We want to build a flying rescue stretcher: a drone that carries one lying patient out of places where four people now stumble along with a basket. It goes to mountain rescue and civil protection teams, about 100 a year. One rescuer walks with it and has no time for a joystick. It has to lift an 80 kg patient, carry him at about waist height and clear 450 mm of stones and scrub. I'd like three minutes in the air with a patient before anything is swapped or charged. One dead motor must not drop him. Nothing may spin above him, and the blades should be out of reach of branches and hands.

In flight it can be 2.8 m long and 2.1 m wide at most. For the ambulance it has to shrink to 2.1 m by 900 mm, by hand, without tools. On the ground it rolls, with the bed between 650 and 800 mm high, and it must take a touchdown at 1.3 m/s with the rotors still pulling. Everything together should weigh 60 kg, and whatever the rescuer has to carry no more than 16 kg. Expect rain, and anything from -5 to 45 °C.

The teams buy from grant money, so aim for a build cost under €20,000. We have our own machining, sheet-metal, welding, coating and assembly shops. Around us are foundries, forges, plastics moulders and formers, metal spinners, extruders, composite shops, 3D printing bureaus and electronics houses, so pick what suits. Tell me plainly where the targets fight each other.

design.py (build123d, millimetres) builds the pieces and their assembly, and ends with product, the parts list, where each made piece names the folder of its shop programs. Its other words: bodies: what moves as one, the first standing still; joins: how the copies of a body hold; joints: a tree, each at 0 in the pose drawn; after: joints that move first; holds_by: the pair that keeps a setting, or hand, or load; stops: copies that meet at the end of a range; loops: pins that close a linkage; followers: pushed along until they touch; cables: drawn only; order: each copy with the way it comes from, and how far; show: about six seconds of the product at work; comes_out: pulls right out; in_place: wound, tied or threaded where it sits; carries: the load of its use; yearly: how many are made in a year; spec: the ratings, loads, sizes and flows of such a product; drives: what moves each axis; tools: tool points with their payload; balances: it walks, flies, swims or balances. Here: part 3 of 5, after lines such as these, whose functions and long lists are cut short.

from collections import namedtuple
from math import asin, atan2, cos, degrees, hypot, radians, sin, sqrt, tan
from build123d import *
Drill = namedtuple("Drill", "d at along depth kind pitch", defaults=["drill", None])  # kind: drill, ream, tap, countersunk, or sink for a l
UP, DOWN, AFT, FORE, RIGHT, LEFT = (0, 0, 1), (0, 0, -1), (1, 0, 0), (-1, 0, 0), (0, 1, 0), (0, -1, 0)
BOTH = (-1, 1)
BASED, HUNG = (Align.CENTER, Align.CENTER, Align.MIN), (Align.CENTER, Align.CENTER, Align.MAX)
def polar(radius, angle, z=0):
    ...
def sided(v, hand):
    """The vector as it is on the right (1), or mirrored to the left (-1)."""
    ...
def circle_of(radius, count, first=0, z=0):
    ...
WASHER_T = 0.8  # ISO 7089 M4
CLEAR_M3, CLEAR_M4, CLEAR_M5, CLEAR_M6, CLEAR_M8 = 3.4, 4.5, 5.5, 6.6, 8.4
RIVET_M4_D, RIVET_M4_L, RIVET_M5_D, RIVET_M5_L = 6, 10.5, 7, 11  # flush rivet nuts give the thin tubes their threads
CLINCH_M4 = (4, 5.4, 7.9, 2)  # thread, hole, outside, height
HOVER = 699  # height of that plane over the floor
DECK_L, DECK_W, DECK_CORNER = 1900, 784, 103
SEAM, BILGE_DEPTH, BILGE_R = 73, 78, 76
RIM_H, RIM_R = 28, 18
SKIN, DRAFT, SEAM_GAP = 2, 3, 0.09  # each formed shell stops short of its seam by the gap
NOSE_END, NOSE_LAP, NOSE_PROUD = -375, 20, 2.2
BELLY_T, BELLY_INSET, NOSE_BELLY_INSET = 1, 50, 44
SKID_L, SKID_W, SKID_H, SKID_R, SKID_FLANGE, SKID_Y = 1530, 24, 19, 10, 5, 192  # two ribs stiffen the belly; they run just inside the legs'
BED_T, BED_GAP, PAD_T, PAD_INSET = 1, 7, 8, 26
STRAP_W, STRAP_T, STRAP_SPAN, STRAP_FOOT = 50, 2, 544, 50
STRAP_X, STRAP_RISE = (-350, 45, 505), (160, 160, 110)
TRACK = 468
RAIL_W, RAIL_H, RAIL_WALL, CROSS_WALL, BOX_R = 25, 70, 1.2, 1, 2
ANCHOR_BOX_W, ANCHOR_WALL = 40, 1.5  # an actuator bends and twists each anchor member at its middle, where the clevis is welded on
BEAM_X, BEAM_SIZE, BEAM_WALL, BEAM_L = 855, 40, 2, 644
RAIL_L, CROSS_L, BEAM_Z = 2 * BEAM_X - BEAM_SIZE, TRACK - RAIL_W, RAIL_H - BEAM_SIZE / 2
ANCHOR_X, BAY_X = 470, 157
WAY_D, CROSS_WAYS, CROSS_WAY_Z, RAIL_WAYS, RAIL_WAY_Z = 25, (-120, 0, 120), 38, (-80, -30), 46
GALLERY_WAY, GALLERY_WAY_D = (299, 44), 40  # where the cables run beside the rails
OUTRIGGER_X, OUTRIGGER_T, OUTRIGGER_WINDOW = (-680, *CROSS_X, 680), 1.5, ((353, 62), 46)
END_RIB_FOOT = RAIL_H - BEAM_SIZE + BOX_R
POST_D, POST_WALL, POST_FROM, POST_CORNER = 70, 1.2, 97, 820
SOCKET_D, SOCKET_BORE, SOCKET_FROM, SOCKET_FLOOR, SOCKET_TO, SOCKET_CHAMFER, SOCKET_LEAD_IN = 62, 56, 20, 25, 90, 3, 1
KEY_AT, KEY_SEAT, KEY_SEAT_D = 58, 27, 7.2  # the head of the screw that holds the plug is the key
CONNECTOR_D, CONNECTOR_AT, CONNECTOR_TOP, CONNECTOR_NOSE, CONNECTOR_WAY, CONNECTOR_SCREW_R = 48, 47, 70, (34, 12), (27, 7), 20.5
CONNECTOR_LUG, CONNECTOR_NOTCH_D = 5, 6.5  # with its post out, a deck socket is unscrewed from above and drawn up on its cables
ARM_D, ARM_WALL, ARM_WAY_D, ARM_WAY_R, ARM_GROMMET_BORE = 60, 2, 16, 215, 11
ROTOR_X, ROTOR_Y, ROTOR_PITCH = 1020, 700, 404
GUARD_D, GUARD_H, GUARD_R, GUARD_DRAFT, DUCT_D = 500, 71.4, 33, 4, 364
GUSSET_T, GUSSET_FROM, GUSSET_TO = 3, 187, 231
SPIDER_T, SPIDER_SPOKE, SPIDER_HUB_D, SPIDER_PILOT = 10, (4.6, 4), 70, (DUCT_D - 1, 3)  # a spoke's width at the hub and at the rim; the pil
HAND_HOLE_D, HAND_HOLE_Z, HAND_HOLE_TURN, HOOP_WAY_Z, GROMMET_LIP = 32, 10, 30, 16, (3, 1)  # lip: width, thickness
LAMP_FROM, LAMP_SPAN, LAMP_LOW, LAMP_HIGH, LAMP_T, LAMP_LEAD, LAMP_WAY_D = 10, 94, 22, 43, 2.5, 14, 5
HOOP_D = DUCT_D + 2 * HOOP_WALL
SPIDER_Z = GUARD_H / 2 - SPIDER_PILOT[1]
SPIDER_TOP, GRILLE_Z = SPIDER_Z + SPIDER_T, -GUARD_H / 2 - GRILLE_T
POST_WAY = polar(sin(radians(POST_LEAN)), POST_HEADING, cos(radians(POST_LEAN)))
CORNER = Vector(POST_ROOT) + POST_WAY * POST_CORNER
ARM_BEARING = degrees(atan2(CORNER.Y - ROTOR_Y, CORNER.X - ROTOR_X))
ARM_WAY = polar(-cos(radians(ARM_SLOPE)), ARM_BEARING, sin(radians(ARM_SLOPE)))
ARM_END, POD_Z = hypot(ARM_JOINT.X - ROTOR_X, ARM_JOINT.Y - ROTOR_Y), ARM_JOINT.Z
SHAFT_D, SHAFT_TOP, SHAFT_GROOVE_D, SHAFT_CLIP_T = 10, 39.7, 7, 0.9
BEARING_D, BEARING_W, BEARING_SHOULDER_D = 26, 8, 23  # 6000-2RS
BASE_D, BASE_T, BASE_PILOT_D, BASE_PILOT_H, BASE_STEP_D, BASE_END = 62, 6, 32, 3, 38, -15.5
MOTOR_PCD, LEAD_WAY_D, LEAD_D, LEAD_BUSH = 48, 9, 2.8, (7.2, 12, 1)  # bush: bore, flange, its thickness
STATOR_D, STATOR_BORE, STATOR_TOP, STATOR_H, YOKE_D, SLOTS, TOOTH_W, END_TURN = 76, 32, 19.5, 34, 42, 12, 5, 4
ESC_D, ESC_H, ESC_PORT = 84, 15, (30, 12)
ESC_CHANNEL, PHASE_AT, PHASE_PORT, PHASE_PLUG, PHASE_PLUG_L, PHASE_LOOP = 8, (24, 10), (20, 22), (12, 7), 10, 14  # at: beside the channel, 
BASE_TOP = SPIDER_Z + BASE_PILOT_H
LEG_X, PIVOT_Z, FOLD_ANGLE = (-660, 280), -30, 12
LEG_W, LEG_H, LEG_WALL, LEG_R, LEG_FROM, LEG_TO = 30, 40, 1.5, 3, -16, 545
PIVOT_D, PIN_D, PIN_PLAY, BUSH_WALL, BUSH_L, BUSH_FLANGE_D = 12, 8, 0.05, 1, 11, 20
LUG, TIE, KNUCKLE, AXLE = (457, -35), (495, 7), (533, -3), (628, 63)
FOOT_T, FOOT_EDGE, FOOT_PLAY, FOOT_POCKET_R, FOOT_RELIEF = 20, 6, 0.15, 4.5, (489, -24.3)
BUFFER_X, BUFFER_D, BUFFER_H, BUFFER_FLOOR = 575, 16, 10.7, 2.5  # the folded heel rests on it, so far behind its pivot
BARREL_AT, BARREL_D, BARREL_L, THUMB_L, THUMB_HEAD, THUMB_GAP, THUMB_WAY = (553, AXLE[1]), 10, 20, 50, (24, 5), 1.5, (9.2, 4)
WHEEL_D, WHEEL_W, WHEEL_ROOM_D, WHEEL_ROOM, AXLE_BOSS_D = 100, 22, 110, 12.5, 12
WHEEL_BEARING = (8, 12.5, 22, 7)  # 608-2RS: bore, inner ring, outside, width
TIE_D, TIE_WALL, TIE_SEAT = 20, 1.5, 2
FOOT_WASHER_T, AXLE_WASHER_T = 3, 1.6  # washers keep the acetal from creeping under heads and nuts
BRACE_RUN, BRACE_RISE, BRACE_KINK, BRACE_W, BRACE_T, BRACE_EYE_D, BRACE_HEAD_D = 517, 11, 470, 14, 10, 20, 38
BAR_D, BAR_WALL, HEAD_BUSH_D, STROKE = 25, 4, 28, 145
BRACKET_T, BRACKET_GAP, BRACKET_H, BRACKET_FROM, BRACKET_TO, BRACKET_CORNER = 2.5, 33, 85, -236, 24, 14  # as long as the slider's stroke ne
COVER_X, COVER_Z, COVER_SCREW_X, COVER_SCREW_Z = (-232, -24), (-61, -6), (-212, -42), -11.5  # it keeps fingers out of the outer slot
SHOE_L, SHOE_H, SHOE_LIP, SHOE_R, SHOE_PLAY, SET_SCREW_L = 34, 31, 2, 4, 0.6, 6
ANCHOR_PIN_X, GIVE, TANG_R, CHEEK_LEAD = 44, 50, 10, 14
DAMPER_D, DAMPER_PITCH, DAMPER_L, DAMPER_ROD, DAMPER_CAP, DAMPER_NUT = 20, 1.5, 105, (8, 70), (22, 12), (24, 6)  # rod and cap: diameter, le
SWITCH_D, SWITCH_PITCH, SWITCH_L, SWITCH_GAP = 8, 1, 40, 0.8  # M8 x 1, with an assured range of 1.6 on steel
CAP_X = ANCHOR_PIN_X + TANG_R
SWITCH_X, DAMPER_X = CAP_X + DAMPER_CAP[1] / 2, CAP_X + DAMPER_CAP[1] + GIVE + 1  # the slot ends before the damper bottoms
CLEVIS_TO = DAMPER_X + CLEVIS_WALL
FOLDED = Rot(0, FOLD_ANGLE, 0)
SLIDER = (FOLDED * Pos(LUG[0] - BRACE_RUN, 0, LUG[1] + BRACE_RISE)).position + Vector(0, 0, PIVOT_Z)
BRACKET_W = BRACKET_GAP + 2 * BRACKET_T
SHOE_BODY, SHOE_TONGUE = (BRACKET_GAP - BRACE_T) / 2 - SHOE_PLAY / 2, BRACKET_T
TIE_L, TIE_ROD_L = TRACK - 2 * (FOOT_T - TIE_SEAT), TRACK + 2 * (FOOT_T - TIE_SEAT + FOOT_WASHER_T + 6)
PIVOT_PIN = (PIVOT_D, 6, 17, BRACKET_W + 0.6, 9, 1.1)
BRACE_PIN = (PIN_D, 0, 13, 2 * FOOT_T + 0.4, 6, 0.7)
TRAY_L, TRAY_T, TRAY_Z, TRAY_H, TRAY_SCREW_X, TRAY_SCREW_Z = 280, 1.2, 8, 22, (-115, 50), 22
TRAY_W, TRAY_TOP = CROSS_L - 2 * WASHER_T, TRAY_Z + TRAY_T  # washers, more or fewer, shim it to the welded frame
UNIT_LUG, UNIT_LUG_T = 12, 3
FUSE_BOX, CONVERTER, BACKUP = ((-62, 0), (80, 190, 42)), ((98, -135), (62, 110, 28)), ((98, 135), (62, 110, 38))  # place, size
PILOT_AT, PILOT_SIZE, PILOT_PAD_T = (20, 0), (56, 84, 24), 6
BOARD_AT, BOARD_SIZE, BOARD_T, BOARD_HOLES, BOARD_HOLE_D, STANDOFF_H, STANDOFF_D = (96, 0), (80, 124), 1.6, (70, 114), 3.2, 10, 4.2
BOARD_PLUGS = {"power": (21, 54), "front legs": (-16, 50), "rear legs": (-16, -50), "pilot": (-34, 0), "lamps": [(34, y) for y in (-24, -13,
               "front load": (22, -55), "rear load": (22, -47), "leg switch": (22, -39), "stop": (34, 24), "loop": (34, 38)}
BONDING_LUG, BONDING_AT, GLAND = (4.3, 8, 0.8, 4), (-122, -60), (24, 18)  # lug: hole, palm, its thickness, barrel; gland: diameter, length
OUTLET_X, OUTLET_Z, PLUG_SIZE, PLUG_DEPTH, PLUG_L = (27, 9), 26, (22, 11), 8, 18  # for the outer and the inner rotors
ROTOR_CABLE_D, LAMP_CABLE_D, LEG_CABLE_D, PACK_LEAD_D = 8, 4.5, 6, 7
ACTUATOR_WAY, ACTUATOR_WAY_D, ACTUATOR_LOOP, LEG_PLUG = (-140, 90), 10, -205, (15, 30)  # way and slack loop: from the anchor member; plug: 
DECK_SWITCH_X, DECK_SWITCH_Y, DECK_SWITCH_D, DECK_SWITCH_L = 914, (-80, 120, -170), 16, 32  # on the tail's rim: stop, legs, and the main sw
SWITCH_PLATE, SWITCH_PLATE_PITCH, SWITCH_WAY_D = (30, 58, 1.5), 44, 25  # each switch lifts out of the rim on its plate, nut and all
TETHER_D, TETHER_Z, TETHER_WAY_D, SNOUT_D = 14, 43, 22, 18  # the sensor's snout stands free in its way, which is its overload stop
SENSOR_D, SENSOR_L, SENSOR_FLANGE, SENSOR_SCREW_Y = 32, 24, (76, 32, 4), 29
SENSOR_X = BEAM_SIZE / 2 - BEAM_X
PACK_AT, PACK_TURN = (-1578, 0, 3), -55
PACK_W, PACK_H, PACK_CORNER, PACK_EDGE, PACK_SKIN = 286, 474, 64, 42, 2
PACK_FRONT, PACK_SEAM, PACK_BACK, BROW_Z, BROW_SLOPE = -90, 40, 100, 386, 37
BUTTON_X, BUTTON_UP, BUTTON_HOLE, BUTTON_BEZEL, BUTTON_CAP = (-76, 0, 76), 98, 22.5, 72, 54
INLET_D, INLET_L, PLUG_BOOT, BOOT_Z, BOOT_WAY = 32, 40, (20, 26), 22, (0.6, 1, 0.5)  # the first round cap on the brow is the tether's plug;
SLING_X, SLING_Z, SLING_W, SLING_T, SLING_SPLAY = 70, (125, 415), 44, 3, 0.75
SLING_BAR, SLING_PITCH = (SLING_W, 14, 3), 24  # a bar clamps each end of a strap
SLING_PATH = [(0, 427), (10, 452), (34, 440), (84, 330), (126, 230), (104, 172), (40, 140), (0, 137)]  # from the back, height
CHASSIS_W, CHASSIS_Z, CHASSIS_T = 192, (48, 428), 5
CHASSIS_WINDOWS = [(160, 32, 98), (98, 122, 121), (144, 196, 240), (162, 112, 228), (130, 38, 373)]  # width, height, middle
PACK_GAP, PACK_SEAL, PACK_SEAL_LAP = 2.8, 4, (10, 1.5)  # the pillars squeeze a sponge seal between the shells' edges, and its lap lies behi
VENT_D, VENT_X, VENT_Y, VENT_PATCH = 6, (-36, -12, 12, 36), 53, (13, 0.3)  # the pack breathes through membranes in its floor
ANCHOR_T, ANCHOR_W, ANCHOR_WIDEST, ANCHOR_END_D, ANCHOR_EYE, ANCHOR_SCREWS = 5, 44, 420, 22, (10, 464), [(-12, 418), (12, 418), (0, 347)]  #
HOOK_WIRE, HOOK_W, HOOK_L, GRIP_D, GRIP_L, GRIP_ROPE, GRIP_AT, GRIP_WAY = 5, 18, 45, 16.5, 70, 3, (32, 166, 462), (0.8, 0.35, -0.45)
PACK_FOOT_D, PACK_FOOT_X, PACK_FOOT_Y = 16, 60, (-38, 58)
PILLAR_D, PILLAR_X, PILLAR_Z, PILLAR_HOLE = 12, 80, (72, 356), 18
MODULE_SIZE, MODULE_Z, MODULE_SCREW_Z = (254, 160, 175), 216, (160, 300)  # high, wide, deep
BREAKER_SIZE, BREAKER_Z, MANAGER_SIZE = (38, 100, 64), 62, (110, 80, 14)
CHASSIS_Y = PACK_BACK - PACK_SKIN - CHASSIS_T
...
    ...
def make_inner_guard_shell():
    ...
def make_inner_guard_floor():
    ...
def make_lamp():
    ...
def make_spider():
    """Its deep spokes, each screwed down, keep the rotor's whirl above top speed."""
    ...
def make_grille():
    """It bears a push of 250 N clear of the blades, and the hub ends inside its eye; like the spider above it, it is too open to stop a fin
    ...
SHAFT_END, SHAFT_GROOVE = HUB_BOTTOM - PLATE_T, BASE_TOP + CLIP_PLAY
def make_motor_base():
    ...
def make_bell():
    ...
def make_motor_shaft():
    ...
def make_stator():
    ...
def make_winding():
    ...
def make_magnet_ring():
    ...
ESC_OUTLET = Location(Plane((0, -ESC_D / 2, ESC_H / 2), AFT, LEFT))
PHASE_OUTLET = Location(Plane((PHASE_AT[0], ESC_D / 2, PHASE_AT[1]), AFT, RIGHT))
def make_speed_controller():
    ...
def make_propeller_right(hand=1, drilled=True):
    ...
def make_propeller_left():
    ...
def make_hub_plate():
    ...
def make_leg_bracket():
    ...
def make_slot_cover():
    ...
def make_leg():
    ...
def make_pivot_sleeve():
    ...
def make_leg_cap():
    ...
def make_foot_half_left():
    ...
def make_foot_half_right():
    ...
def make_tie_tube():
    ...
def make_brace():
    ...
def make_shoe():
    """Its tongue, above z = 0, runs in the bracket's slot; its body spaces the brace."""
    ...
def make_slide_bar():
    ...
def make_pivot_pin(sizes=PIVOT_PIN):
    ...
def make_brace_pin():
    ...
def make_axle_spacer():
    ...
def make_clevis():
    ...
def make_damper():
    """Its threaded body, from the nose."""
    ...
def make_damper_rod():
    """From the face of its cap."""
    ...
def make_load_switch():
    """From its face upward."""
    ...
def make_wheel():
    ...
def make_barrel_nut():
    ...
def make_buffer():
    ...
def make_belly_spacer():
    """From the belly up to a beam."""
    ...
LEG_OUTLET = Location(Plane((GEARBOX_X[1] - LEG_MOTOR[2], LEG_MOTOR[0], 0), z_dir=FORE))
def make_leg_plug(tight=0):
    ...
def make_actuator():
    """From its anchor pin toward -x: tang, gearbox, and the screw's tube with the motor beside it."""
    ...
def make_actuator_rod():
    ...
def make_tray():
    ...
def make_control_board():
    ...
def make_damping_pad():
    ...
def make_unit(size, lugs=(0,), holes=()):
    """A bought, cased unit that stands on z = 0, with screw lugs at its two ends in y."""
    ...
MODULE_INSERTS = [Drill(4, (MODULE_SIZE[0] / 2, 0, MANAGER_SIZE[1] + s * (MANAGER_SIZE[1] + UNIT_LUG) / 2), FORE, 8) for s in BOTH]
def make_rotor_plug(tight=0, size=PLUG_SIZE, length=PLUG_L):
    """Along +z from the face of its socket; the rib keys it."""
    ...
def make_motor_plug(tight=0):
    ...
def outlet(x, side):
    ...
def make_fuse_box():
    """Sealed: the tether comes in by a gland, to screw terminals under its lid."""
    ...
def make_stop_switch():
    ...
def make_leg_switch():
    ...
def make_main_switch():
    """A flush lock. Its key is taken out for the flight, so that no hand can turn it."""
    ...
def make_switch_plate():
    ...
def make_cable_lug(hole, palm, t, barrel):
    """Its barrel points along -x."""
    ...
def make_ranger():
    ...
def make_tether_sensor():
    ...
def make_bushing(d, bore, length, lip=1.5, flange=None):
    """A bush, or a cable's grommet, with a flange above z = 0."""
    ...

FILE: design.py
# ---- Battery pack
def pack_body(face_y, grow, skirt=0):
    """The pack's outer form from its seam to the front or the back face, offset by grow, and run on past the seam by skirt."""
    way, past, edge = (1 if face_y > PACK_SEAM else -1), 60, PACK_EDGE + grow
    spread = grow + past * tan(radians(DRAFT))
    start = Plane((0, PACK_SEAM - way * past, PACK_H / 2), AFT, (0, way, 0))
    with BuildPart() as body:
        with BuildSketch(start):
            RectangleRounded(PACK_W + 2 * spread, PACK_H + 2 * spread, PACK_CORNER + spread)
        extrude(amount=abs(face_y - PACK_SEAM) + past + grow, taper=DRAFT)
        if way < 0:
            split(bisect_by=Plane(Vector(0, PACK_FRONT, BROW_Z) + BROW_OUT * grow, z_dir=-BROW_OUT))
        faces = [f for f in body.faces().filter_by(GeomType.PLANE) if f.normal_at().Y * way > 0.5]
        fillet(list({e for f in faces for e in f.edges()}), edge)
        split(bisect_by=start.offset(past - skirt))
    return body.part


def pack_shell(face_y, holes):
    with BuildPart() as shell:
        add(pack_body(face_y, 0, -PACK_GAP / 2))
        add(pack_body(face_y, -PACK_SKIN, 1), mode=Mode.SUBTRACT)
        drill(holes)
    return shell.part


def make_pack_front():
    return pack_shell(PACK_FRONT, PACK_FRONT_HOLES)


def make_pack_back():
    return pack_shell(PACK_BACK, PACK_BACK_HOLES)


def make_pack_seal():
    """A ring of T section about the seam, drawn free: the two shells squeeze it by 30%."""
    with BuildPart() as seal:
        for outside, width in ((0.2, PACK_SEAL), (PACK_SKIN, PACK_SEAL_LAP[0])):
            with BuildSketch(Plane((0, PACK_SEAM, PACK_H / 2), AFT, LEFT)):
                for inset, mode in ((outside, Mode.ADD), (PACK_SKIN + PACK_SEAL_LAP[1], Mode.SUBTRACT)):
                    RectangleRounded(PACK_W - 2 * inset, PACK_H - 2 * inset, PACK_CORNER - inset, mode=mode)
            extrude(amount=width / 2, both=True)
    return seal.part


def make_vent_membrane():
    return turned([(0, 0), (VENT_PATCH[0], 0), VENT_PATCH, (0, VENT_PATCH[1])])


def anchor_outline():
    """In x and z of the pack."""
    low, high, end = ANCHOR_SCREWS[-1][1], ANCHOR_EYE[1], ANCHOR_END_D / 2
    with BuildSketch() as outline:
        with BuildLine():
            right = Polyline((end, low), (ANCHOR_W / 2, ANCHOR_WIDEST), (end, high))
            left = Polyline((-end, high), (-ANCHOR_W / 2, ANCHOR_WIDEST), (-end, low))
            ThreePointArc(right @ 1, (0, high + end), left @ 0)
            ThreePointArc(left @ 1, (0, low - end), right @ 0)
        make_face()
    return outline.sketch


def make_tether_anchor():
    """From its outer face, z = 0, toward the pack. A snatch of 500 N gives it 135 MPa."""
    with BuildPart() as anchor:
        extrude(anchor_outline(), amount=ANCHOR_T, dir=UP)
        drill(ANCHOR_HOLES)
    return anchor.part


GRIP = Plane(GRIP_AT, Vector(GRIP_WAY).cross(Vector(LEFT)).cross(Vector(GRIP_WAY)), GRIP_WAY)  # its x points to the hook's side


def make_tether_grip():
    """In the pack's coordinates: the snap hook in the anchor's eye, the grip's rope, and its mesh as a plain sleeve."""
    middle = Vector(0, PACK_BACK - HOOK_WIRE / 2 + (HOOK_L - HOOK_W) / 2, ANCHOR_EYE[1] + HOOK_W / 2)
    start = middle + Vector(0, HOOK_L / 2, 0)
    rope = GRIP.from_local_coords((GRIP_D / 2, 0, GRIP_ROPE)) - start
    with BuildPart() as grip:
        with BuildSketch(Plane(middle, RIGHT, AFT), mode=Mode.PRIVATE) as hook:
            SlotOverall(HOOK_L, HOOK_W)
        path = hook.sketch.wire()
        with BuildSketch(Plane(path @ 0, z_dir=path % 0)):
            Circle(HOOK_WIRE / 2)
        sweep(path=path)
        with Locations(Plane(start, z_dir=rope)):
            Cylinder(GRIP_ROPE / 2, rope.length, align=BASED)
        with Locations(GRIP):
            Cylinder(GRIP_D / 2, GRIP_L, align=BASED)
        drill([Drill(TETHER_D, GRIP.from_local_coords((0, 0, -GRIP_D)), GRIP.z_dir, GRIP_L + GRIP_D)])
    return grip.part


def chassis_outline():
    with BuildSketch() as outline:
        with Locations((0, sum(CHASSIS_Z) / 2)):
            RectangleRounded(CHASSIS_W, CHASSIS_Z[1] - CHASSIS_Z[0], 20)
        for width, height, z in CHASSIS_WINDOWS:
            with Locations((0, z)):
                RectangleRounded(width, height, 15, mode=Mode.SUBTRACT)
        with Locations(PILLARS):
            Circle(CLEAR_M4 / 2, mode=Mode.SUBTRACT)
    return outline.sketch


def make_pack_chassis():
    with BuildPart() as chassis:
        extrude(chassis_outline(), amount=CHASSIS_T)
        drill(CHASSIS_HOLES)
    return chassis.part


def make_pillar():
    with BuildPart() as pillar:
        Cylinder(PILLAR_D / 2, PILLAR_L, align=BASED)
        drill(PILLAR_HOLES)
    return pillar.part


def make_pack_foot(seat):
    height = PACK_AT[2] + seat.Z
    return turned([(0, 0), (PACK_FOOT_D, 0), (PACK_FOOT_D - 2, 0.6 * height), (4, height - 0.1), (0, height - 0.1)])


def make_button_case(neck=BUTTON_HOLE - 0.5):
    """The case of a 22 mm palm button, or with a wider neck the tether's socket."""
    bezel = BUTTON_BEZEL
    return turned([(0, -INLET_L), (neck, -INLET_L), (neck, 0), (bezel, 0), (bezel, 8), (bezel - 3, 15), (bezel - 10, 20), (BUTTON_CAP + 1, 20), (BUTTON_CAP + 1, 12), (0, 12)])


def make_button_cap():
    with BuildPart() as cap:
        add(turned([(0, 12), (BUTTON_CAP, 12), (BUTTON_CAP, 27), (0, 27)]))
        fillet(cap.edges().group_by(Axis.Z)[-1], 5)
    return cap.part


def make_tether_plug():
    with BuildPart() as plug:
        add(make_button_cap())
        with Locations(Plane((0, 0, BOOT_Z), z_dir=BOOT_WAY)):
            add(turned([(0, 0), (PLUG_BOOT[0], 0), (TETHER_D + 1, PLUG_BOOT[1]), (0, PLUG_BOOT[1])]))
    return plug.part


def make_strap_bar():
    with BuildPart() as bar:
        with BuildSketch():
            RectangleRounded(*SLING_BAR[:2], 3)
            with GridLocations(SLING_PITCH, 0, 2, 1):
                Circle(CLEAR_M4 / 2, mode=Mode.SUBTRACT)
        extrude(amount=SLING_BAR[2])
    return bar.part


def make_shoulder_strap(side):
    """From the back's face, y = 0, it hangs outward to that side."""
    reach, tab = 160, 12
    with BuildPart() as strap:
        with BuildSketch(Plane.YZ):
            with BuildLine():
                Spline([(y + SLING_T, z) for y, z in SLING_PATH])
            trace(line_width=SLING_T - 0.5)
            with Locations([(SLING_T / 2, z) for z in SLING_Z]):
                Rectangle(SLING_T, 2 * tab + 4)
        extrude(amount=reach, both=True)
        with BuildSketch():
            half, shift = SLING_W / 2, side * SLING_SPLAY * reach
            Polygon((-half, 0), (half, 0), (half, SLING_T), (half + shift, reach), (shift - half, reach), (-half, SLING_T), align=None)
        extrude(amount=PACK_H, mode=Mode.INTERSECT)
        drill([Drill(CLEAR_M4, (s * SLING_PITCH / 2, 0, z), RIGHT, SLING_T) for z in SLING_Z for s in BOTH])
    return strap.part


# ---- Standard parts
def make_screw(d, length, head_d, head_h, domed=True):
    top = [(head_d, 0.15 * head_h), (0.85 * head_d, 0.6 * head_h), (0.45 * head_d, head_h)] if domed else [(head_d, head_h)]
    return turned([(0, -length), (d, -length), (d, 0), (head_d, 0), *top, (0, head_h)])


def make_sunk_screw(d, length, head_d):
    return turned([(0, -length), (d, -length), (d, (d - head_d) / 2), (head_d, 0), (0, 0)])


def make_nut(d, flats, height):
    with BuildPart() as nut:
        with BuildSketch():
            RegularPolygon(flats / 2, 6, major_radius=False)
            Circle(d / 2, mode=Mode.SUBTRACT)
        extrude(amount=height)
    return nut.part


def make_clinch_nut(d, hole, outside, height):
    return turned([(d, -0.9), (hole, -0.9), (hole, 0), (outside, 0), (outside, height), (d, height)])


def make_clip(groove_d, d, t):
    return sleeve(d, groove_d, t)


# ---- Places
def facing(at, way, across=None):
    """A place whose z points that way."""
    return Location(Plane(origin=at, x_dir=across, z_dir=way))


DECK, PACK = Pos(0, 0, HOVER), Location(PACK_AT, (0, 0, PACK_TURN))
OVER = Rot(180, 0, 0)
CORNERS = [(DECK * Rot(0, 0, turn), hand) for turn in (0, 180) for hand in (1, -1)]  # tail right, tail left, nose left, nose right
POSTS = [corner * post_frame(hand) for corner, hand in CORNERS]
PODS = [(corner * Pos(ROTOR_X, hand * ROTOR_Y, POD_Z), hand) for corner, hand in CORNERS]  # on the outer rotor
INNER_RINGS = [pod * Pos(-ROTOR_PITCH, 0, 0) for pod, _ in PODS]
ROTORS = [place for (pod, hand), ring in zip(PODS, INNER_RINGS) for place in (pod * Rot(0, 0, -guard_turn(hand)), ring * Rot(0, 0, 90 - HAND_HOLE_TURN * hand))]  # the cable comes from -y
GRILLES = [place for outer, ring in zip(ROTORS[::2], INNER_RINGS) for place in (outer, ring)]
SPINS = [hand * way for _, hand in PODS for way in (1, -1)]
HANDS = [hand for _, hand in CORNERS]
BRACKETS = [DECK * Pos(x, s * TRACK / 2, 0) for x in LEG_X for s in BOTH]
SIDES = [s for _ in LEG_X for s in BOTH]
LEGS = [bracket * Pos(0, 0, PIVOT_Z) * FOLDED for bracket in BRACKETS]
SIDEWAYS = Rot(90, 0, 0)  # lays a flat piece into the plane of the leg, its z toward -y
SHOES = [place * facing((SLIDER.X, s * (BRACKET_GAP - SHOE_PLAY / 2) / 2, SLIDER.Z), (0, s, 0), AFT) for place in BRACKETS for s in BOTH]
BARS = [DECK * Pos(x + SLIDER.X, 0, SLIDER.Z) for x in LEG_X]
ANCHORS = [DECK * Pos(s * ANCHOR_X, 0, 0) for s in BOTH]
TRAY = DECK * Pos(0, 0, TRAY_TOP)
OUTLETS = [TRAY * Pos(FUSE_BOX[0]) * outlet(x if place.position.X > 0 else -x, 1 if place.position.Y > 0 else -1) for place in POSTS for x in OUTLET_X]
ARMS = [pod * Rot(0, 0, hand * ARM_BEARING) for pod, hand in PODS]
MODULE_PLACE = PACK * facing((0, CHASSIS_Y, MODULE_Z), LEFT, UP)

BED = DECK * Pos(0, 0, RAIL_H + BED_T)
NOSE_BEAM = DECK * Pos(-BEAM_X, 0, BEAM_Z) * Rot(0, 0, 180)
CLAMPS = [place * clamp_frame(hand) for place, hand in zip(POSTS, HANDS)]
OUTRIGGERS, NOSE_OUTRIGGERS = ([DECK * Pos(x, 0, 0) * Rot(0, 0, turn) * facing((-OUTRIGGER_T / 2, 0, 0), AFT, RIGHT) for x in OUTRIGGER_X if (x < NOSE_END) == nose for turn in (180, 0)]
                               for nose in (False, True))  # left and right in turn
TAIL_RIBS, NOSE_RIBS = ([DECK * Rot(0, 0, turn) * Pos(0, (s * TRACK + OUTRIGGER_T) / 2, 0) * SIDEWAYS for s in BOTH] for turn in (0, 180))
END_BEADS, NOSE_END_BEADS = ([place * Pos((DECK_L - DECK_W) / 2, 0) for place in ribs] for ribs in (TAIL_RIBS, NOSE_RIBS))
DECK_SWITCHES = [DECK * Pos(DECK_SWITCH_X, y, SEAM + RIM_H + SWITCH_PLATE[2]) for y in DECK_SWITCH_Y]
SWITCH_NUTS = [DECK * Pos(DECK_SWITCH_X, y, SEAM + RIM_H) for y in SWITCH_SCREWS]
ACTUATORS = [place * Pos(ANCHOR_PIN_X, 0, SLIDER.Z) for place in ANCHORS]
LOAD_SWITCHES = [place * Pos(SWITCH_X, 0, SLIDER.Z + DAMPER_CAP[0] / 2 + SWITCH_GAP) for place in ANCHORS]
CONTROLLER_OUTLETS = [place * Pos(0, 0, SPIDER_TOP) * ESC_OUTLET for place in ROTORS]
MOTOR_OUTLETS = [place * Pos(0, 0, SPIDER_TOP) * PHASE_OUTLET for place in ROTORS]
SENSOR = DECK * facing((SENSOR_X, 0, TETHER_Z), AFT, RIGHT)
BELLY_SPACERS = [(x, y) for x, y in BELLY_SCREWS + BUFFERS if abs(x) == BEAM_X]
# Where the frame's M4 rivet nuts stand, with z into the tube: under it, on top for the bed, and in its middle bay for the tray
NUTS_BELOW = [DECK * Pos(x, y, RAIL_H - BEAM_SIZE if (x, y) in BELLY_SPACERS else 0) for x, y in BELLY_SCREWS + BUFFERS]
NUTS_ABOVE = [DECK * Pos(x, y, RAIL_H) * OVER for x, y in BED_SCREWS]
NUTS_INSIDE = [DECK * facing((x, s * CROSS_L / 2, TRAY_SCREW_Z), (0, s, 0)) for s in BOTH for x in TRAY_SCREW_X]
THUMB_SCREWS = [place * facing((AXLE[0] - WHEEL_D / 2 - THUMB_GAP - THUMB_L, 0, AXLE[1]), FORE) for place in LEGS]
BUSHED_WAYS, ANCHOR_WAYS = ([*((-x, y) for y in CROSS_WAYS), (x, 0)] for x in (BAY_X, ANCHOR_X))
INLET, *BUTTONS = [PACK * facing(seat, BROW_OUT, AFT) for seat in BUTTON_SEATS]
BOARD_TOP = TRAY_Z + STANDOFF_H + BOARD_T
PILOT_TOP, BACKUP_TOP, OVER_UNITS = TRAY_TOP + PILOT_PAD_T + PILOT_SIZE[2], TRAY_TOP + BACKUP[1][2], TRAY_TOP + FUSE_BOX[1][2] + 6


def on_leg(k, at, y, way=1):
    """A place on leg k, y from its middle toward the outside, with its z outward (way 1) or inward."""
    return LEGS[k] * facing((at[0], SIDES[k] * y, at[1]), (0, SIDES[k] * way, 0), AFT)


def on_back(x, y, z, way=1):
    return PACK * facing((x, y, z), (0, way, 0), AFT)


if __name__ == "__main__":
    rail, cross_member, anchor_member, boss = make_rail(), make_cross_member(), make_anchor_member(), make_strap_boss()
    outrigger, nose_outrigger, tail_rib, nose_rib = make_outrigger(), make_nose_outrigger(), make_tail_rib(), make_nose_rib()
    hull_bead, nose_bead, rim_bead = make_bilge_bead(BOX_R), make_bilge_bead(BOX_R, NOSE_PROUD), make_rim_bead()
    tail_rib_bead, nose_rib_bead = make_bilge_bead(END_RIB_FOOT), make_bilge_bead(END_RIB_FOOT, NOSE_PROUD)
    socket_right, socket_left, post_foot, clamp = make_post_socket_right(), make_post_socket_left(), make_post_foot(), make_post_clamp()
    post, elbow, arm, gusset, hoop, lamp = make_post(), make_elbow(), make_arm(), make_arm_gusset(), make_duct_hoop(), make_lamp()
    shell_right, shell_left, floor_right, floor_left = make_guard_shell_right(), make_guard_shell_left(), make_guard_floor_right(), make_guard_floor_left()
    inner_shell, inner_floor, spider, grille = make_inner_guard_shell(), make_inner_guard_floor(), make_spider(), make_grille()
    base, bell, shaft, stator, winding, magnet_ring = make_motor_base(), make_bell(), make_motor_shaft(), make_stator(), make_winding(), make_magnet_ring()
    controller, propeller_right, propeller_left, hub_plate = make_speed_controller(), make_propeller_right(), make_propeller_left(), make_hub_plate()
    bracket, leg, foot_left, foot_right, brace, shoe = make_leg_bracket(), make_leg(), make_foot_half_left(), make_foot_half_right(), make_brace(), make_shoe()
    tie_tube, slide_bar, pivot_pin, brace_pin, spacer = make_tie_tube(), make_slide_bar(), make_pivot_pin(), make_brace_pin(), make_axle_spacer()
    clevis, wheel, actuator, actuator_rod, cover = make_clevis(), make_wheel(), make_actuator(), make_actuator_rod(), make_slot_cover()
    damper, damper_rod, damper_nut = make_damper(), make_damper_rod(), make_nut(DAMPER_D, *DAMPER_NUT)
    load_switch, leg_plug, pivot_sleeve, switch_plate, membrane = make_load_switch(), make_leg_plug(), make_pivot_sleeve(), make_switch_plate(), make_vent_membrane()
    strap, buckle, ranger, strap_bar = make_strap(STRAP_RISE[0]), make_buckle(), make_ranger(), make_strap_bar()
    belly_rib, pillar, button_case, button_cap = make_belly_rib(), make_pillar(), make_button_case(), make_button_cap()
    motor_inner, motor_outer = sleeve(15.1, SHAFT_D, BEARING_W), sleeve(BEARING_D, 15.7, BEARING_W)
    wheel_inner, wheel_outer = sleeve(WHEEL_BEARING[1], WHEEL_BEARING[0], WHEEL_BEARING[3]), sleeve(WHEEL_BEARING[2], 13.1, WHEEL_BEARING[3])
    pivot_bush = make_bushing(PIVOT_D + 2 * BUSH_WALL, PIVOT_D, BUSH_L, BUSH_WALL, BUSH_FLANGE_D)
    eye_bush, head_bush = sleeve(PIN_D + 2 * BUSH_WALL, PIN_D, BRACE_T), sleeve(HEAD_BUSH_D, BAR_D + PIN_PLAY, BRACE_T)
    way_bush, anchor_bush = (make_bushing(WAY_D, WAY_D - 4, length) for length in (RAIL_W, ANCHOR_BOX_W))
    gallery_grommet = make_bushing(GALLERY_WAY_D, GALLERY_WAY_D - 4, 4)
    rivet_m4, rivet_m5, clinch_m4 = sleeve(RIVET_M4_D, 4, RIVET_M4_L), sleeve(RIVET_M5_D, 5, RIVET_M5_L), make_clinch_nut(*CLINCH_M4)
    post_plug, deck_socket, pack_foot, pack_heel = make_post_plug(), make_deck_socket(), make_pack_foot(PACK_FEET[0]), make_pack_foot(PACK_HEELS[0])
    buffer, belly_spacer, barrel_nut, thumb_screw = make_buffer(), make_belly_spacer(), make_barrel_nut(), make_screw(6, THUMB_L, *THUMB_HEAD, False)
    hoop_bush = make_wall_grommet(HAND_HOLE_D, DUCT_D, HOOP_D, ROTOR_CABLE_D + 0.2, HOOP_WAY_Z - HAND_HOLE_Z)
    arm_grommet, belly_grommet = make_wall_grommet(ARM_WAY_D, ARM_D - 2 * ARM_WALL, ARM_D, ARM_GROMMET_BORE), make_bushing(ACTUATOR_WAY_D, LEG_CABLE_D + 0.2, 3, 1)
    lead_bush = make_bushing(LEAD_WAY_D - 0.1, LEAD_BUSH[0], SPIDER_T + BASE_T, LEAD_BUSH[2], LEAD_BUSH[1])  # its flange is captive between the spider and the controller
    rotor_plug, motor_plug, leg_cap = make_rotor_plug(), make_motor_plug(), make_leg_cap()
    cap_m3x10, sunk_m4x12 = make_screw(3, 10, 5.5, 3, False), make_sunk_screw(4, 12, 8.96)
    m3x6, m4x4, m4x6, m4x8, m4x12 = make_screw(3, 6, 5.7, 1.65), *(make_screw(4, length, 7.6, 2.2) for length in (4, 6, 8, 12))
    m5x16, m6x55, m8x16, m8x55 = make_screw(5, 16, 9.5, 2.75), make_screw(6, 55, 10.5, 3.3), make_screw(8, 16, 14, 4.4), make_screw(8, 55, 14, 4.4)
    cap_m4x8, cap_m4x30, sunk_m4x16, st42 = make_screw(4, 8, 7, 4, False), make_screw(4, 30, 7, 4, False), make_sunk_screw(4, 16, 8.96), make_screw(4.2, 19, 8, 3.5)
    nut_m6, nut_m8, thin_nut, dome_nut, switch_nut = make_nut(6, 10, 7), make_nut(8, 13, 9.2), make_nut(SWITCH_D, 13, 4), make_nut(6, 10, 12), make_nut(DECK_SWITCH_D, 21, 4)
    clip6, clip7, clip9 = make_clip(6, 12, 0.7), make_clip(7, 14, 0.9), make_clip(9, 18.5, 1.1)
    tie_rod, standoff = make_screw(6, TIE_ROD_L, 6.01, 0.01, False), sleeve(STANDOFF_D, 3, STANDOFF_H)
    button_nut, small_washer = make_nut(BUTTON_HOLE - 0.5, 28, 5), sleeve(9, 4.3, WASHER_T)
    foot_washer, axle_washer = sleeve(17, 6.4, FOOT_WASHER_T), sleeve(16, CLEAR_M8, AXLE_WASHER_T)
    set_screw = turned([(0, -SET_SCREW_L), (2.5, -SET_SCREW_L), (4, 0.75 - SET_SCREW_L), (4, 0), (0, 0)])
    four = range(len(LEGS))
    assembly = Compound(children=[
        *[DECK * Pos(0, s * TRACK / 2, 0) * rail for s in BOTH],  # Rail
        *[DECK * Pos(s * BAY_X, 0, 0) * cross_member for s in BOTH],  # Cross member
        *[place * anchor_member for place in ANCHORS],  # Anchor member
        DECK * Pos(BEAM_X, 0, BEAM_Z) * make_tail_beam(),  # Tail beam-1
        NOSE_BEAM * make_nose_beam(),  # Nose beam-1
        *[place * socket_right for place in POSTS[::2]],  # Post socket right
        *[place * socket_left for place in POSTS[1::2]],  # Post socket left
        *[DECK * Pos(x, y, RAIL_H) * boss for x, y in STRAP_SCREWS],  # Strap boss
        *[place * outrigger for place in OUTRIGGERS],  # Outrigger
        *[place * nose_outrigger for place in NOSE_OUTRIGGERS],  # Nose outrigger
        *[place * tail_rib for place in TAIL_RIBS],  # Tail rib
        *[place * nose_rib for place in NOSE_RIBS],  # Nose rib
        *[place * Pos(*GALLERY_WAY, OUTRIGGER_T) * gallery_grommet for place in OUTRIGGERS + NOSE_OUTRIGGERS],  # Gallery grommet
        *[place * rivet_m4 for place in NUTS_BELOW + NUTS_ABOVE + NUTS_INSIDE],  # Frame rivet nut
        *[SENSOR * Pos(s * SENSOR_SCREW_Y, 0, 0) * OVER * rivet_m5 for s in BOTH],  # Sensor rivet nut
        *[DECK * Pos(x, y, 0) * belly_spacer for x, y in BELLY_SPACERS],  # Belly spacer
        *[DECK * facing((x, s * (TRACK + RAIL_W) / 2, RAIL_WAY_Z), (0, s, 0)) * way_bush for s in BOTH for x in RAIL_WAYS],  # Cable bush
        *[DECK * facing((x - RAIL_W / 2, y, CROSS_WAY_Z), FORE) * way_bush for x, y in BUSHED_WAYS],  # Cable bush
        *[DECK * facing((x - ANCHOR_BOX_W / 2, y, CROSS_WAY_Z), FORE) * anchor_bush for x, y in ANCHOR_WAYS],  # Anchor bush
        DECK * make_hull_side(),  # Hull side-1
        DECK * make_nose_side(),  # Nose side-1
        DECK * make_hull_rim_right(),  # Hull rim right-1
        DECK * make_hull_rim_left(),  # Hull rim left-1
        DECK * make_nose_rim(),  # Nose rim-1
        DECK * make_seam_tape(nose=False),  # Hull tape-1
        DECK * make_seam_tape(nose=True),  # Nose tape-1
        *[place * hull_bead for place in OUTRIGGERS],  # Outrigger bead
        *[place * nose_bead for place in NOSE_OUTRIGGERS],  # Nose outrigger bead
        *[place * tail_rib_bead for place in END_BEADS],  # Tail rib bead
        *[place * nose_rib_bead for place in NOSE_END_BEADS],  # Nose rib bead
        *[place * rim_bead for place in OUTRIGGERS + END_BEADS],  # Rim bead
        *[place * Pos(0, NOSE_PROUD) * rim_bead for place in NOSE_OUTRIGGERS + NOSE_END_BEADS],  # Rim bead
        DECK_SWITCHES[0] * make_stop_switch(),  # Stop switch-1
        DECK_SWITCHES[1] * make_leg_switch(),  # Leg switch-1
        DECK_SWITCHES[2] * make_main_switch(),  # Main switch-1
        *[place * Pos(0, 0, -SWITCH_PLATE[2]) * switch_plate for place in DECK_SWITCHES],  # Switch plate
        *[place * Pos(0, 0, -SWITCH_PLATE[2]) * OVER * switch_nut for place in DECK_SWITCHES],  # Switch nut
        *[place * OVER * rivet_m4 for place in SWITCH_NUTS],  # Rim rivet nut
        *[place * Pos(0, 0, SWITCH_PLATE[2]) * m4x12 for place in SWITCH_NUTS],  # Switch screw
        DECK * Pos(0, 0, -BELLY_T) * make_belly(),  # Belly-1
        *[DECK * Pos(0, s * SKID_Y, -BELLY_T) * belly_rib for s in BOTH],  # Belly rib
        *[place * Pos(*ACTUATOR_WAY, -BELLY_T) * OVER * belly_grommet for place in ANCHORS],  # Belly grommet
        DECK * Pos(0, 0, RAIL_H) * make_bed_panel(),  # Bed panel-1
        BED * make_bed_seal(),  # Bed seal-1
        BED * make_pad(),  # Pad-1
        *[BED * Pos(x, 0, 0) * strap for x in STRAP_X[:2]],  # Body strap
        BED * Pos(STRAP_X[2], 0, 0) * make_strap(STRAP_RISE[2]),  # Leg strap-1
        *[BED * Pos(x, 0, rise) * buckle for x, rise in zip(STRAP_X, STRAP_RISE)],  # Buckle
        *[BED * Pos(x, y, STRAP_T) * m8x16 for x, y in STRAP_SCREWS],  # Strap screw
        *[BED * Pos(x, y, 0) * m4x12 for x, y in BED_SCREWS],  # Bed screw
        *[DECK * Pos(x, y, -BELLY_T) * OVER * m4x12 for x, y in BELLY_SCREWS],  # Belly screw
        *[DECK * Pos(x, y, -BELLY_T) * OVER * buffer for x, y in BUFFERS],  # Buffer
        *[DECK * Pos(x, y, -BELLY_T - BUFFER_FLOOR) * OVER * m4x12 for x, y in BUFFERS],  # Buffer screw
        *[place * post for place in POSTS],  # Post
        *[place * post_foot for place in POSTS],  # Post foot
        *[place * clamp for place in CLAMPS],  # Post clamp
        *[place * post_plug for place in POSTS],  # Post plug
        *[place * facing((-KEY_SEAT, 0, KEY_AT), FORE) * cap_m4x8 for place in POSTS],  # Key screw
        *[place * deck_socket for place in POSTS],  # Deck socket
        *[place * Pos(p.X, p.Y, SOCKET_FLOOR + CONNECTOR_LUG) * cap_m3x10 for place in POSTS for p in CONNECTOR_SCREWS],  # Socket screw
        *[corner * facing(sided(CORNER, hand), sided(ARM_WAY, hand).cross(sided(POST_WAY, hand)), sided(ARM_WAY, hand)) * elbow for corner, hand in CORNERS],  # Elbow
        *[place * arm for place in ARMS],  # Arm
        *[place * facing((0, -s * GUSSET_T / 2, 0), (0, s, 0), AFT) * gusset for place in ARMS for s in BOTH],  # Arm gusset
        *[place * hoop for place in ROTORS],  # Duct hoop
        *[place * Pos(0, 0, HAND_HOLE_Z) * hoop_bush for place in ROTORS],  # Hoop bush
        *[place * facing((ARM_WAY_R, 0, 0), AFT, (0, 0, s)) * arm_grommet for place in ARMS for s in BOTH],  # Arm grommet
        *[place * shell_right for place in ROTORS[::4]],  # Guard shell right
        *[place * shell_left for place in ROTORS[2::4]],  # Guard shell left
        *[place * floor_right for place in ROTORS[::4]],  # Guard floor right
        *[place * floor_left for place in ROTORS[2::4]],  # Guard floor left
        *[place * inner_shell for place in INNER_RINGS],  # Inner guard shell
        *[place * inner_floor for place in INNER_RINGS],  # Inner guard floor
        *[place * Pos(p.X, p.Y, GUARD_H / 2) * OVER * rivet_m4 for place in ROTORS for p in SPIDER_SCREWS],  # Spider rivet nut
        *[place * Pos(p.X, p.Y, -GUARD_H / 2) * rivet_m4 for place in GRILLES for p in GRILLE_SCREWS],  # Grille rivet nut
        *[pod * Rot(0, 0, LAMP_FROM if hand > 0 else -LAMP_FROM - LAMP_SPAN) * lamp for pod, hand in PODS],  # Lamp strip
        *[place * Pos(0, 0, SPIDER_Z) * spider for place in ROTORS],  # Spider
        *[place * Pos(LEAD_WAY.X, LEAD_WAY.Y, SPIDER_TOP) * lead_bush for place in ROTORS],  # Lead bush
        *[place * Pos(0, 0, GRILLE_Z) * grille for place in GRILLES],  # Grille
        *[place * Pos(p.X, p.Y, SPIDER_TOP) * sunk_m4x16 for place in ROTORS for p in SPIDER_SCREWS],  # Spider screw
        *[place * Pos(p.X, p.Y, GRILLE_Z) * OVER * sunk_m4x16 for place in GRILLES for p in GRILLE_SCREWS],  # Grille screw
        *[place * base for place in ROTORS],  # Motor base
        *[place * stator for place in ROTORS],  # Stator
        *[place * winding for place in ROTORS],  # Winding
        *[place * Pos(0, 0, z) * motor_outer for place in ROTORS for z in (BASE_END, BASE_TOP - BEARING_W)],  # Motor bearing outer
        *[place * Pos(0, 0, z) * motor_inner for place in ROTORS for z in (BASE_END, BASE_TOP - BEARING_W)],  # Motor bearing inner
        *[place * shaft for place in ROTORS],  # Motor shaft
        *[place * Pos(0, 0, SHAFT_GROOVE) * clip7 for place in ROTORS],  # Shaft clip
        *[place * bell for place in ROTORS],  # Bell
        *[place * magnet_ring for place in ROTORS],  # Magnet ring
        *[place * Pos(0, 0, SPIDER_TOP) * controller for place in ROTORS],  # Speed controller
        *[place * rotor_plug for place in CONTROLLER_OUTLETS],  # Controller plug
        *[place * motor_plug for place in MOTOR_OUTLETS],  # Motor plug
        *[place * Pos(p.X, p.Y, SPIDER_TOP + ESC_H) * cap_m4x30 for place in ROTORS for p in MOTOR_SCREWS],  # Motor screw
        *[place * propeller_right for place, spin in zip(ROTORS, SPINS) if spin > 0],  # Propeller right
        *[place * propeller_left for place, spin in zip(ROTORS, SPINS) if spin < 0],  # Propeller left
        *[place * Pos(0, 0, SHAFT_END) * hub_plate for place in ROTORS],  # Hub plate
        *[place * Pos(p.X, p.Y, SHAFT_END) * OVER * sunk_m4x16 for place in ROTORS for p in PROP_SCREWS],  # Propeller screw
        *[place * bracket for place in BRACKETS],  # Leg bracket
        *[place * Pos(0, (s * (BRACKET_W + BELLY_T) + BELLY_T) / 2, 0) * SIDEWAYS * cover for place, s in zip(BRACKETS, SIDES)],  # Slot cover
        *[place * facing((x, s * (BRACKET_W / 2 + BELLY_T), COVER_SCREW_Z), (0, s, 0)) * m4x4 for place, s in zip(BRACKETS, SIDES) for x in COVER_SCREW_X],  # Cover screw
        *[place * leg for place in LEGS],  # Leg
        *[place * leg_cap for place in LEGS],  # Leg cap
        *[on_leg(k, (0, 0), 0) * pivot_sleeve for k in four],  # Pivot sleeve
        *[on_leg(k, (0, 0), s * LEG_W / 2, s) * pivot_bush for k in four for s in BOTH],  # Pivot bush
        *[on_leg(k, (0, 0), BRACKET_W / 2, -1) * pivot_pin for k in four],  # Pivot pin
        *[place * facing((0, -BRACKET_W / 2, 0), RIGHT, AFT) * pivot_pin for place in ACTUATORS],  # Pivot pin
        *[on_leg(k, (0, 0), BRACKET_W / 2 - PIVOT_PIN[3], -1) * clip9 for k in four],  # Pivot clip
        *[place * facing((0, PIVOT_PIN[3] - BRACKET_W / 2, 0), RIGHT, AFT) * clip9 for place in ACTUATORS],  # Pivot clip
        *[place * SIDEWAYS * foot_left for place in LEGS],  # Foot half left
        *[place * SIDEWAYS * foot_right for place in LEGS],  # Foot half right
        *[on_leg(k, KNUCKLE, s * FOOT_T, s) * foot_washer for k in four for s in BOTH],  # Knuckle washer
        *[on_leg(k, KNUCKLE, FOOT_T + FOOT_WASHER_T) * m6x55 for k in four],  # Knuckle bolt
        *[on_leg(k, KNUCKLE, -FOOT_T - FOOT_WASHER_T, -1) * nut_m6 for k in four],  # Knuckle nut
        *[on_leg(k, TIE, -TRACK / 2) * tie_tube for k in four[::2]],  # Tie tube
        *[on_leg(k, TIE, (TIE_ROD_L - TRACK) / 2) * tie_rod for k in four[::2]],  # Tie rod
        *[on_leg(k, TIE, FOOT_T - TIE_SEAT) * foot_washer for k in four],  # Tie washer
        *[on_leg(k, TIE, FOOT_T - TIE_SEAT + FOOT_WASHER_T) * dome_nut for k in four],  # Tie nut
        *[on_leg(k, AXLE, 0) * wheel for k in four],  # Wheel
        *[on_leg(k, AXLE, s * WHEEL_W / 2, -s) * wheel_outer for k in four for s in BOTH],  # Wheel bearing outer
        *[on_leg(k, AXLE, s * WHEEL_W / 2, -s) * wheel_inner for k in four for s in BOTH],  # Wheel bearing inner
        *[on_leg(k, AXLE, 0) * spacer for k in four],  # Axle spacer
        *[on_leg(k, AXLE, s * FOOT_T, s) * axle_washer for k in four for s in BOTH],  # Axle washer
        *[on_leg(k, AXLE, FOOT_T + AXLE_WASHER_T) * m8x55 for k in four],  # Axle bolt
        *[on_leg(k, AXLE, -FOOT_T - AXLE_WASHER_T, -1) * nut_m8 for k in four],  # Axle nut
        *[on_leg(k, BARREL_AT, 0) * barrel_nut for k in four],  # Barrel nut
        *[place * thumb_screw for place in THUMB_SCREWS],  # Thumb screw
        *[place * Pos(LUG[0], BRACE_T / 2, LUG[1]) * SIDEWAYS * brace for place in LEGS],  # Brace
        *[on_leg(k, LUG, -BRACE_T / 2) * eye_bush for k in four],  # Eye bush
        *[on_leg(k, (LUG[0] - BRACE_RUN, LUG[1] + BRACE_RISE), -BRACE_T / 2) * head_bush for k in four],  # Head bush
        *[on_leg(k, LUG, FOOT_T, -1) * brace_pin for k in four],  # Brace pin
        *[on_leg(k, LUG, FOOT_T - BRACE_PIN[3], -1) * clip6 for k in four],  # Brace clip
        *[place * shoe for place in SHOES],  # Shoe
        *[place * facing((-BAR_D / 2 - SET_SCREW_L, 0, -SHOE_BODY / 2), FORE) * set_screw for place in SHOES],  # Shoe screw
        *[place * SIDEWAYS * slide_bar for place in BARS],  # Slide bar
        *[place * clevis for place in ANCHORS],  # Clevis
        *[place * facing((DAMPER_X, 0, SLIDER.Z), AFT) * damper for place in ANCHORS],  # Damper
        *[place * facing((CAP_X, 0, SLIDER.Z), AFT) * damper_rod for place in ANCHORS],  # Damper rod
        *[place * facing((CLEVIS_TO, 0, SLIDER.Z), AFT, RIGHT) * damper_nut for place in ANCHORS],  # Damper nut
        *[place * load_switch for place in LOAD_SWITCHES],  # Load switch
        *[place * Pos(SWITCH_X, 0, 0) * thin_nut for place in ANCHORS],  # Load switch nut
        *[place * actuator for place in ACTUATORS],  # Actuator
        *[place * LEG_OUTLET * leg_plug for place in ACTUATORS],  # Actuator plug
        *[place * actuator_rod for place in BARS],  # Actuator rod
        DECK * Pos(0, 0, TRAY_Z) * make_tray(),  # Tray-1
        *[place * OVER * small_washer for place in NUTS_INSIDE],  # Tray washer
        *[place * OVER * Pos(0, 0, WASHER_T + TRAY_T) * m4x12 for place in NUTS_INSIDE],  # Tray screw
        TRAY * Pos(FUSE_BOX[0]) * make_fuse_box(),  # Fuse box-1
        *[place * rotor_plug for place in OUTLETS],  # Rotor plug
        TRAY * Pos(CONVERTER[0]) * make_unit(CONVERTER[1]),  # Converter-1
        TRAY * Pos(BACKUP[0]) * make_unit(BACKUP[1]),  # Backup battery-1
        *[TRAY * Pos(x, y, UNIT_LUG_T) * m4x8 for x, y in UNIT_SCREWS],  # Unit screw
        *[DECK * Pos(x, y, TRAY_Z) * OVER * clinch_m4 for x, y in [*UNIT_SCREWS, BONDING_AT]],  # Unit nut
        TRAY * Pos(BONDING_AT) * Rot(0, 0, -90) * make_cable_lug(*BONDING_LUG),  # Bonding lug-1
        TRAY * Pos(*BONDING_AT, BONDING_LUG[2]) * m4x6,  # Bonding screw-1
        TRAY * Pos(PILOT_AT) * make_damping_pad(),  # Damping pad-1
        TRAY * Pos(*PILOT_AT, PILOT_PAD_T) * make_unit(PILOT_SIZE, lugs=()),  # Flight controller-1
        *[DECK * Pos(x, y, TRAY_Z) * standoff for x, y in BOARD_POSTS],  # Standoff
        DECK * Pos(*BOARD_AT, BOARD_TOP - BOARD_T) * make_control_board(),  # Control board-1
        *[DECK * Pos(x, y, BOARD_TOP) * m3x6 for x, y in BOARD_POSTS],  # Board screw

        *[DECK * Pos(x, y, 0) * ranger for x, y in RANGERS],  # Range sensor
        SENSOR * make_tether_sensor(),  # Tether sensor-1
        *[SENSOR * Pos(s * SENSOR_SCREW_Y, 0, SENSOR_FLANGE[2]) * m5x16 for s in BOTH],  # Sensor screw
        PACK * make_pack_front(),  # Pack front-1
        PACK * make_pack_back(),  # Pack back-1
        PACK * make_pack_seal(),  # Pack seal-1
        *[PACK * facing(p - FLOOR_OUT[1] * PACK_SKIN, -FLOOR_OUT[1]) * membrane for p in VENTS],  # Vent membrane
        *[PACK * facing(p, FLOOR_OUT[-1]) * pack_foot for p in PACK_FEET],  # Pack foot
        *[PACK * facing(p, FLOOR_OUT[1]) * pack_heel for p in PACK_HEELS],  # Pack heel
        on_back(0, CHASSIS_Y + CHASSIS_T, 0, -1) * make_pack_chassis(),  # Pack chassis-1
        *[on_back(x, CHASSIS_Y - PILLAR_L, z) * pillar for x, z in PILLARS],  # Pillar
        *[on_back(x, PACK_BACK, z) * st42 for x, z in PILLARS],  # Pillar screw
        MODULE_PLACE * make_unit(MODULE_SIZE, [z - MODULE_Z for z in MODULE_SCREW_Z], MODULE_INSERTS),  # Battery module-1
        PACK * Pos(0, CHASSIS_Y - MANAGER_SIZE[1], MODULE_Z + MODULE_SIZE[0] / 2) * make_unit(MANAGER_SIZE),  # Battery manager-1
        *[MODULE_PLACE * facing(hole.at, AFT) * Pos(0, 0, UNIT_LUG_T) * m4x8 for hole in MODULE_INSERTS],  # Manager screw
        on_back(0, CHASSIS_Y, BREAKER_Z, -1) * Rot(0, 0, 90) * make_unit(BREAKER_SIZE),  # Contactor unit-1
        *[on_back(x, CHASSIS_Y - UNIT_LUG_T, z, -1) * small_washer for x, z in MODULE_SCREWS + BREAKER_SCREWS],  # Module washer
        *[on_back(x, CHASSIS_Y - UNIT_LUG_T - WASHER_T, z, -1) * m4x8 for x, z in MODULE_SCREWS + BREAKER_SCREWS],  # Module screw
        *[place * button_case for place in BUTTONS],  # Button case
        *[place * Pos(0, 0, -PACK_SKIN) * OVER * button_nut for place in BUTTONS],  # Button nut
        BUTTONS[0] * button_cap,  # Stop button-1
        BUTTONS[1] * button_cap,  # Lift button-1
        PACK * Pos(-SLING_X, PACK_BACK, 0) * make_shoulder_strap(-1),  # Shoulder strap left-1
        PACK * Pos(SLING_X, PACK_BACK, 0) * make_shoulder_strap(1),  # Shoulder strap right-1
        *[on_back(x, PACK_BACK + SLING_T, z) * strap_bar for x, z in SLING_ENDS],  # Strap bar
        *[on_back(x, PACK_BACK + SLING_T + SLING_BAR[2], z) * m4x12 for x, z in SLING_SCREWS],  # Shoulder screw
        INLET * make_button_case(INLET_D),  # Pack socket-1
        INLET * Pos(0, 0, -PACK_SKIN) * OVER * make_nut(INLET_D, 40, 6),  # Socket nut-1
        INLET * make_tether_plug(),  # Tether plug-1
        on_back(0, PACK_BACK + ANCHOR_T, 0, -1) * make_tether_anchor(),  # Tether anchor-1
        *[on_back(x, PACK_BACK + ANCHOR_T, z) * sunk_m4x12 for x, z in ANCHOR_SCREWS],  # Anchor screw
        PACK * make_tether_grip(),  # Tether grip-1
    ])


# ---- The product's lists
def copies(name, first, count=1):
    return [f"{name}-{first + k + 1}" for k in range(count)]


def of(k, name, each=1):
    """The copies of a piece that belong to unit k, which has so many of them."""
    return copies(name, k * each, each)


def spot(place, at=(0, 0, 0)):
    return (place * Pos(at)).position


def way(place, direction):
    return spot(place, direction) - spot(place)


def put(names, direction=UP, travel=40):
    return {"put": names, "from": direction, "travel": travel}


def group(name, *steps):
    return {"group": name, "steps": list(steps)}


def propeller_of(r):
    return f"Propeller {'right' if SPINS[r] > 0 else 'left'}-{r // 2 + 1}"


def handed(c, name):
    """Corner c's copy of a piece that comes as a right and a left one."""
    return f"{name} {'right' if HANDS[c] > 0 else 'left'}-{c // 2 + 1}"


def ring_of(r):
    """The upper and the lower half of the ring round rotor r."""
    c, inner = divmod(r, 2)
    return [f"Inner guard {half}-{c + 1}" if inner else handed(c, f"Guard {half}") for half in ("shell", "floor")]


def cable(d, finish, *corners, start="frame"):
    """A cable along straight runs, with bends of over three diameters' radius."""
    corners, through = [Vector(p) for p in corners], []
    for k, p in enumerate(corners):
        before, after = p - corners[max(k - 1, 0)], corners[min(k + 1, len(corners) - 1)] - p
        if not before.length or not after.length:
            through.append(["frame", p, (before + after).normalized()])
            continue
        room = min(before.length * (0.95 if k == 1 else 0.48), after.length * (0.95 if k == len(corners) - 2 else 0.48))
        lead = min(max(3.4 * d * tan(radians(before.get_angle(after)) / 2), 2 * d), room)
        through += [["frame", p - before.normalized() * lead, before.normalized()], ["frame", p + after.normalized() * lead, after.normalized()]]
    through[0][0] = start
    return {"d": d, "finish": finish, "through": through}


def in_deck(*points):
    return [spot(DECK, p) for p in points]


def on_board(plug, height):
    """Down into a plug of the control board from that height in the deck."""
    return in_deck(*[(BOARD_AT[0] + plug[0], BOARD_AT[1] + plug[1], z) for z in (height, BOARD_TOP)])


def to_the_post(c, shift, lift, lane, pole):
    """Through the rail, along the gallery beside it, and from below to that pole of the socket in corner c."""
    (corner, hand), side, x = CORNERS[c], (1 if spot(POSTS[c]).Y > 0 else -1), RAIL_WAYS[spot(POSTS[c]).X > 0] + shift
    y, z = GALLERY_WAY[0] + lane, RAIL_WAY_Z + lift
    return [*in_deck((x, side * (CROSS_L / 2 - 36), z), (x, side * y, z)), spot(corner, (OUTRIGGER_X[-1] + 20, hand * y, z)),
            *(spot(POSTS[c], (pole, hand * lane, along)) for along in (lift, SOCKET_FLOOR + CONNECTOR_WAY[1]))]


def up_the_post(c, rise, exit_side=0, aside=0):
    """From the plug in post c up and into its arm, so far above its axis and toward its way out; and out through a side of the arm."""
    hand, arm, side = HANDS[c], ARMS[c], exit_side * HANDS[c]
    out = [(ARM_WAY_R, side * aside, 0), (ARM_WAY_R, side * (ARM_D - 2), 0)] if exit_side else []
    return [*(spot(POSTS[c], (0, -hand * rise, along)) for along in (CONNECTOR_TOP, POST_CORNER + rise)), *(spot(arm, p) for p in [(ARM_END + 16, side * aside, rise), *out])]


def rotor_cables(r):
    c, inner = divmod(r, 2)
    (pod, hand), lane = PODS[c], 5.2 if inner else -5.2
    gallery = to_the_post(c, -lane if spot(POSTS[c]).X > 0 else lane, 0, lane, 2)
    plug = [spot(OUTLETS[r], (0, 0, PLUG_L + z)) for z in (-1, 26)]
    round_guard = [spot(pod, polar(ARM_WAY_R + 2, -hand * 126, HOOP_WAY_Z / 2)), spot(ROTORS[r], (0, -GUARD_D / 2 + 5, HOOP_WAY_Z))]
    over_blades = [spot(ROTORS[r], (0, -150, HOOP_WAY_Z)), *(spot(CONTROLLER_OUTLETS[r], (0, 0, PLUG_L + z)) for z in (34, -1))]
    return [cable(ROTOR_CABLE_D, "black rubber", *plug, *gallery),
            cable(ROTOR_CABLE_D, "black rubber", *(up_the_post(c, 0, -1) + round_guard if inner else up_the_post(c, HOOP_WAY_Z)), *over_blades)]


def motor_leads(r):
    """Side by side from the winding, up through the bush, out along the controller's channel and back into their plug."""
    tip, runs = ESC_D / 2 + PHASE_PLUG_L, []
    for p in circle_of(0.6 * LEAD_D, 3, 90):
        y, z, far = LEAD_WAY.Y + p.Y, SPIDER_TOP + PHASE_AT[1] - p.Y, tip + PHASE_LOOP - p.X
        corners = [(p.X, y, STATOR_TOP + END_TURN), (p.X, y, z), (p.X, far, z), (PHASE_AT[0] - p.X, far, z), (PHASE_AT[0] - p.X, tip - 1, z)]
        runs.append(cable(LEAD_D, "black rubber", *(spot(ROTORS[r], corner) for corner in corners)))
    return runs


def lamp_cables(c):
    pod, hand = PODS[c]
    hole = lamp_way(hand * LAMP_LEAD)
    gallery, plug = to_the_post(c, 0, 7.8, 0, -7.5), on_board(BOARD_PLUGS["lamps"][(2, 0, 1, 3)[c]], 58 + 2 * c)
    round_guard = [spot(pod, polar(ARM_WAY_R, hand * a, 2)) for a in (-36, -18, 0)]
    return [cable(LAMP_CABLE_D, "white rubber", *plug[::-1], Vector(gallery[0].X, gallery[0].Y * 0.8, plug[0].Z), *gallery),
            cable(LAMP_CABLE_D, "white rubber", *up_the_post(c, -8, 1, 8), *round_guard, spot(pod, hole.at + hole.along * 30), spot(pod, hole.at + hole.along * 0.4))]
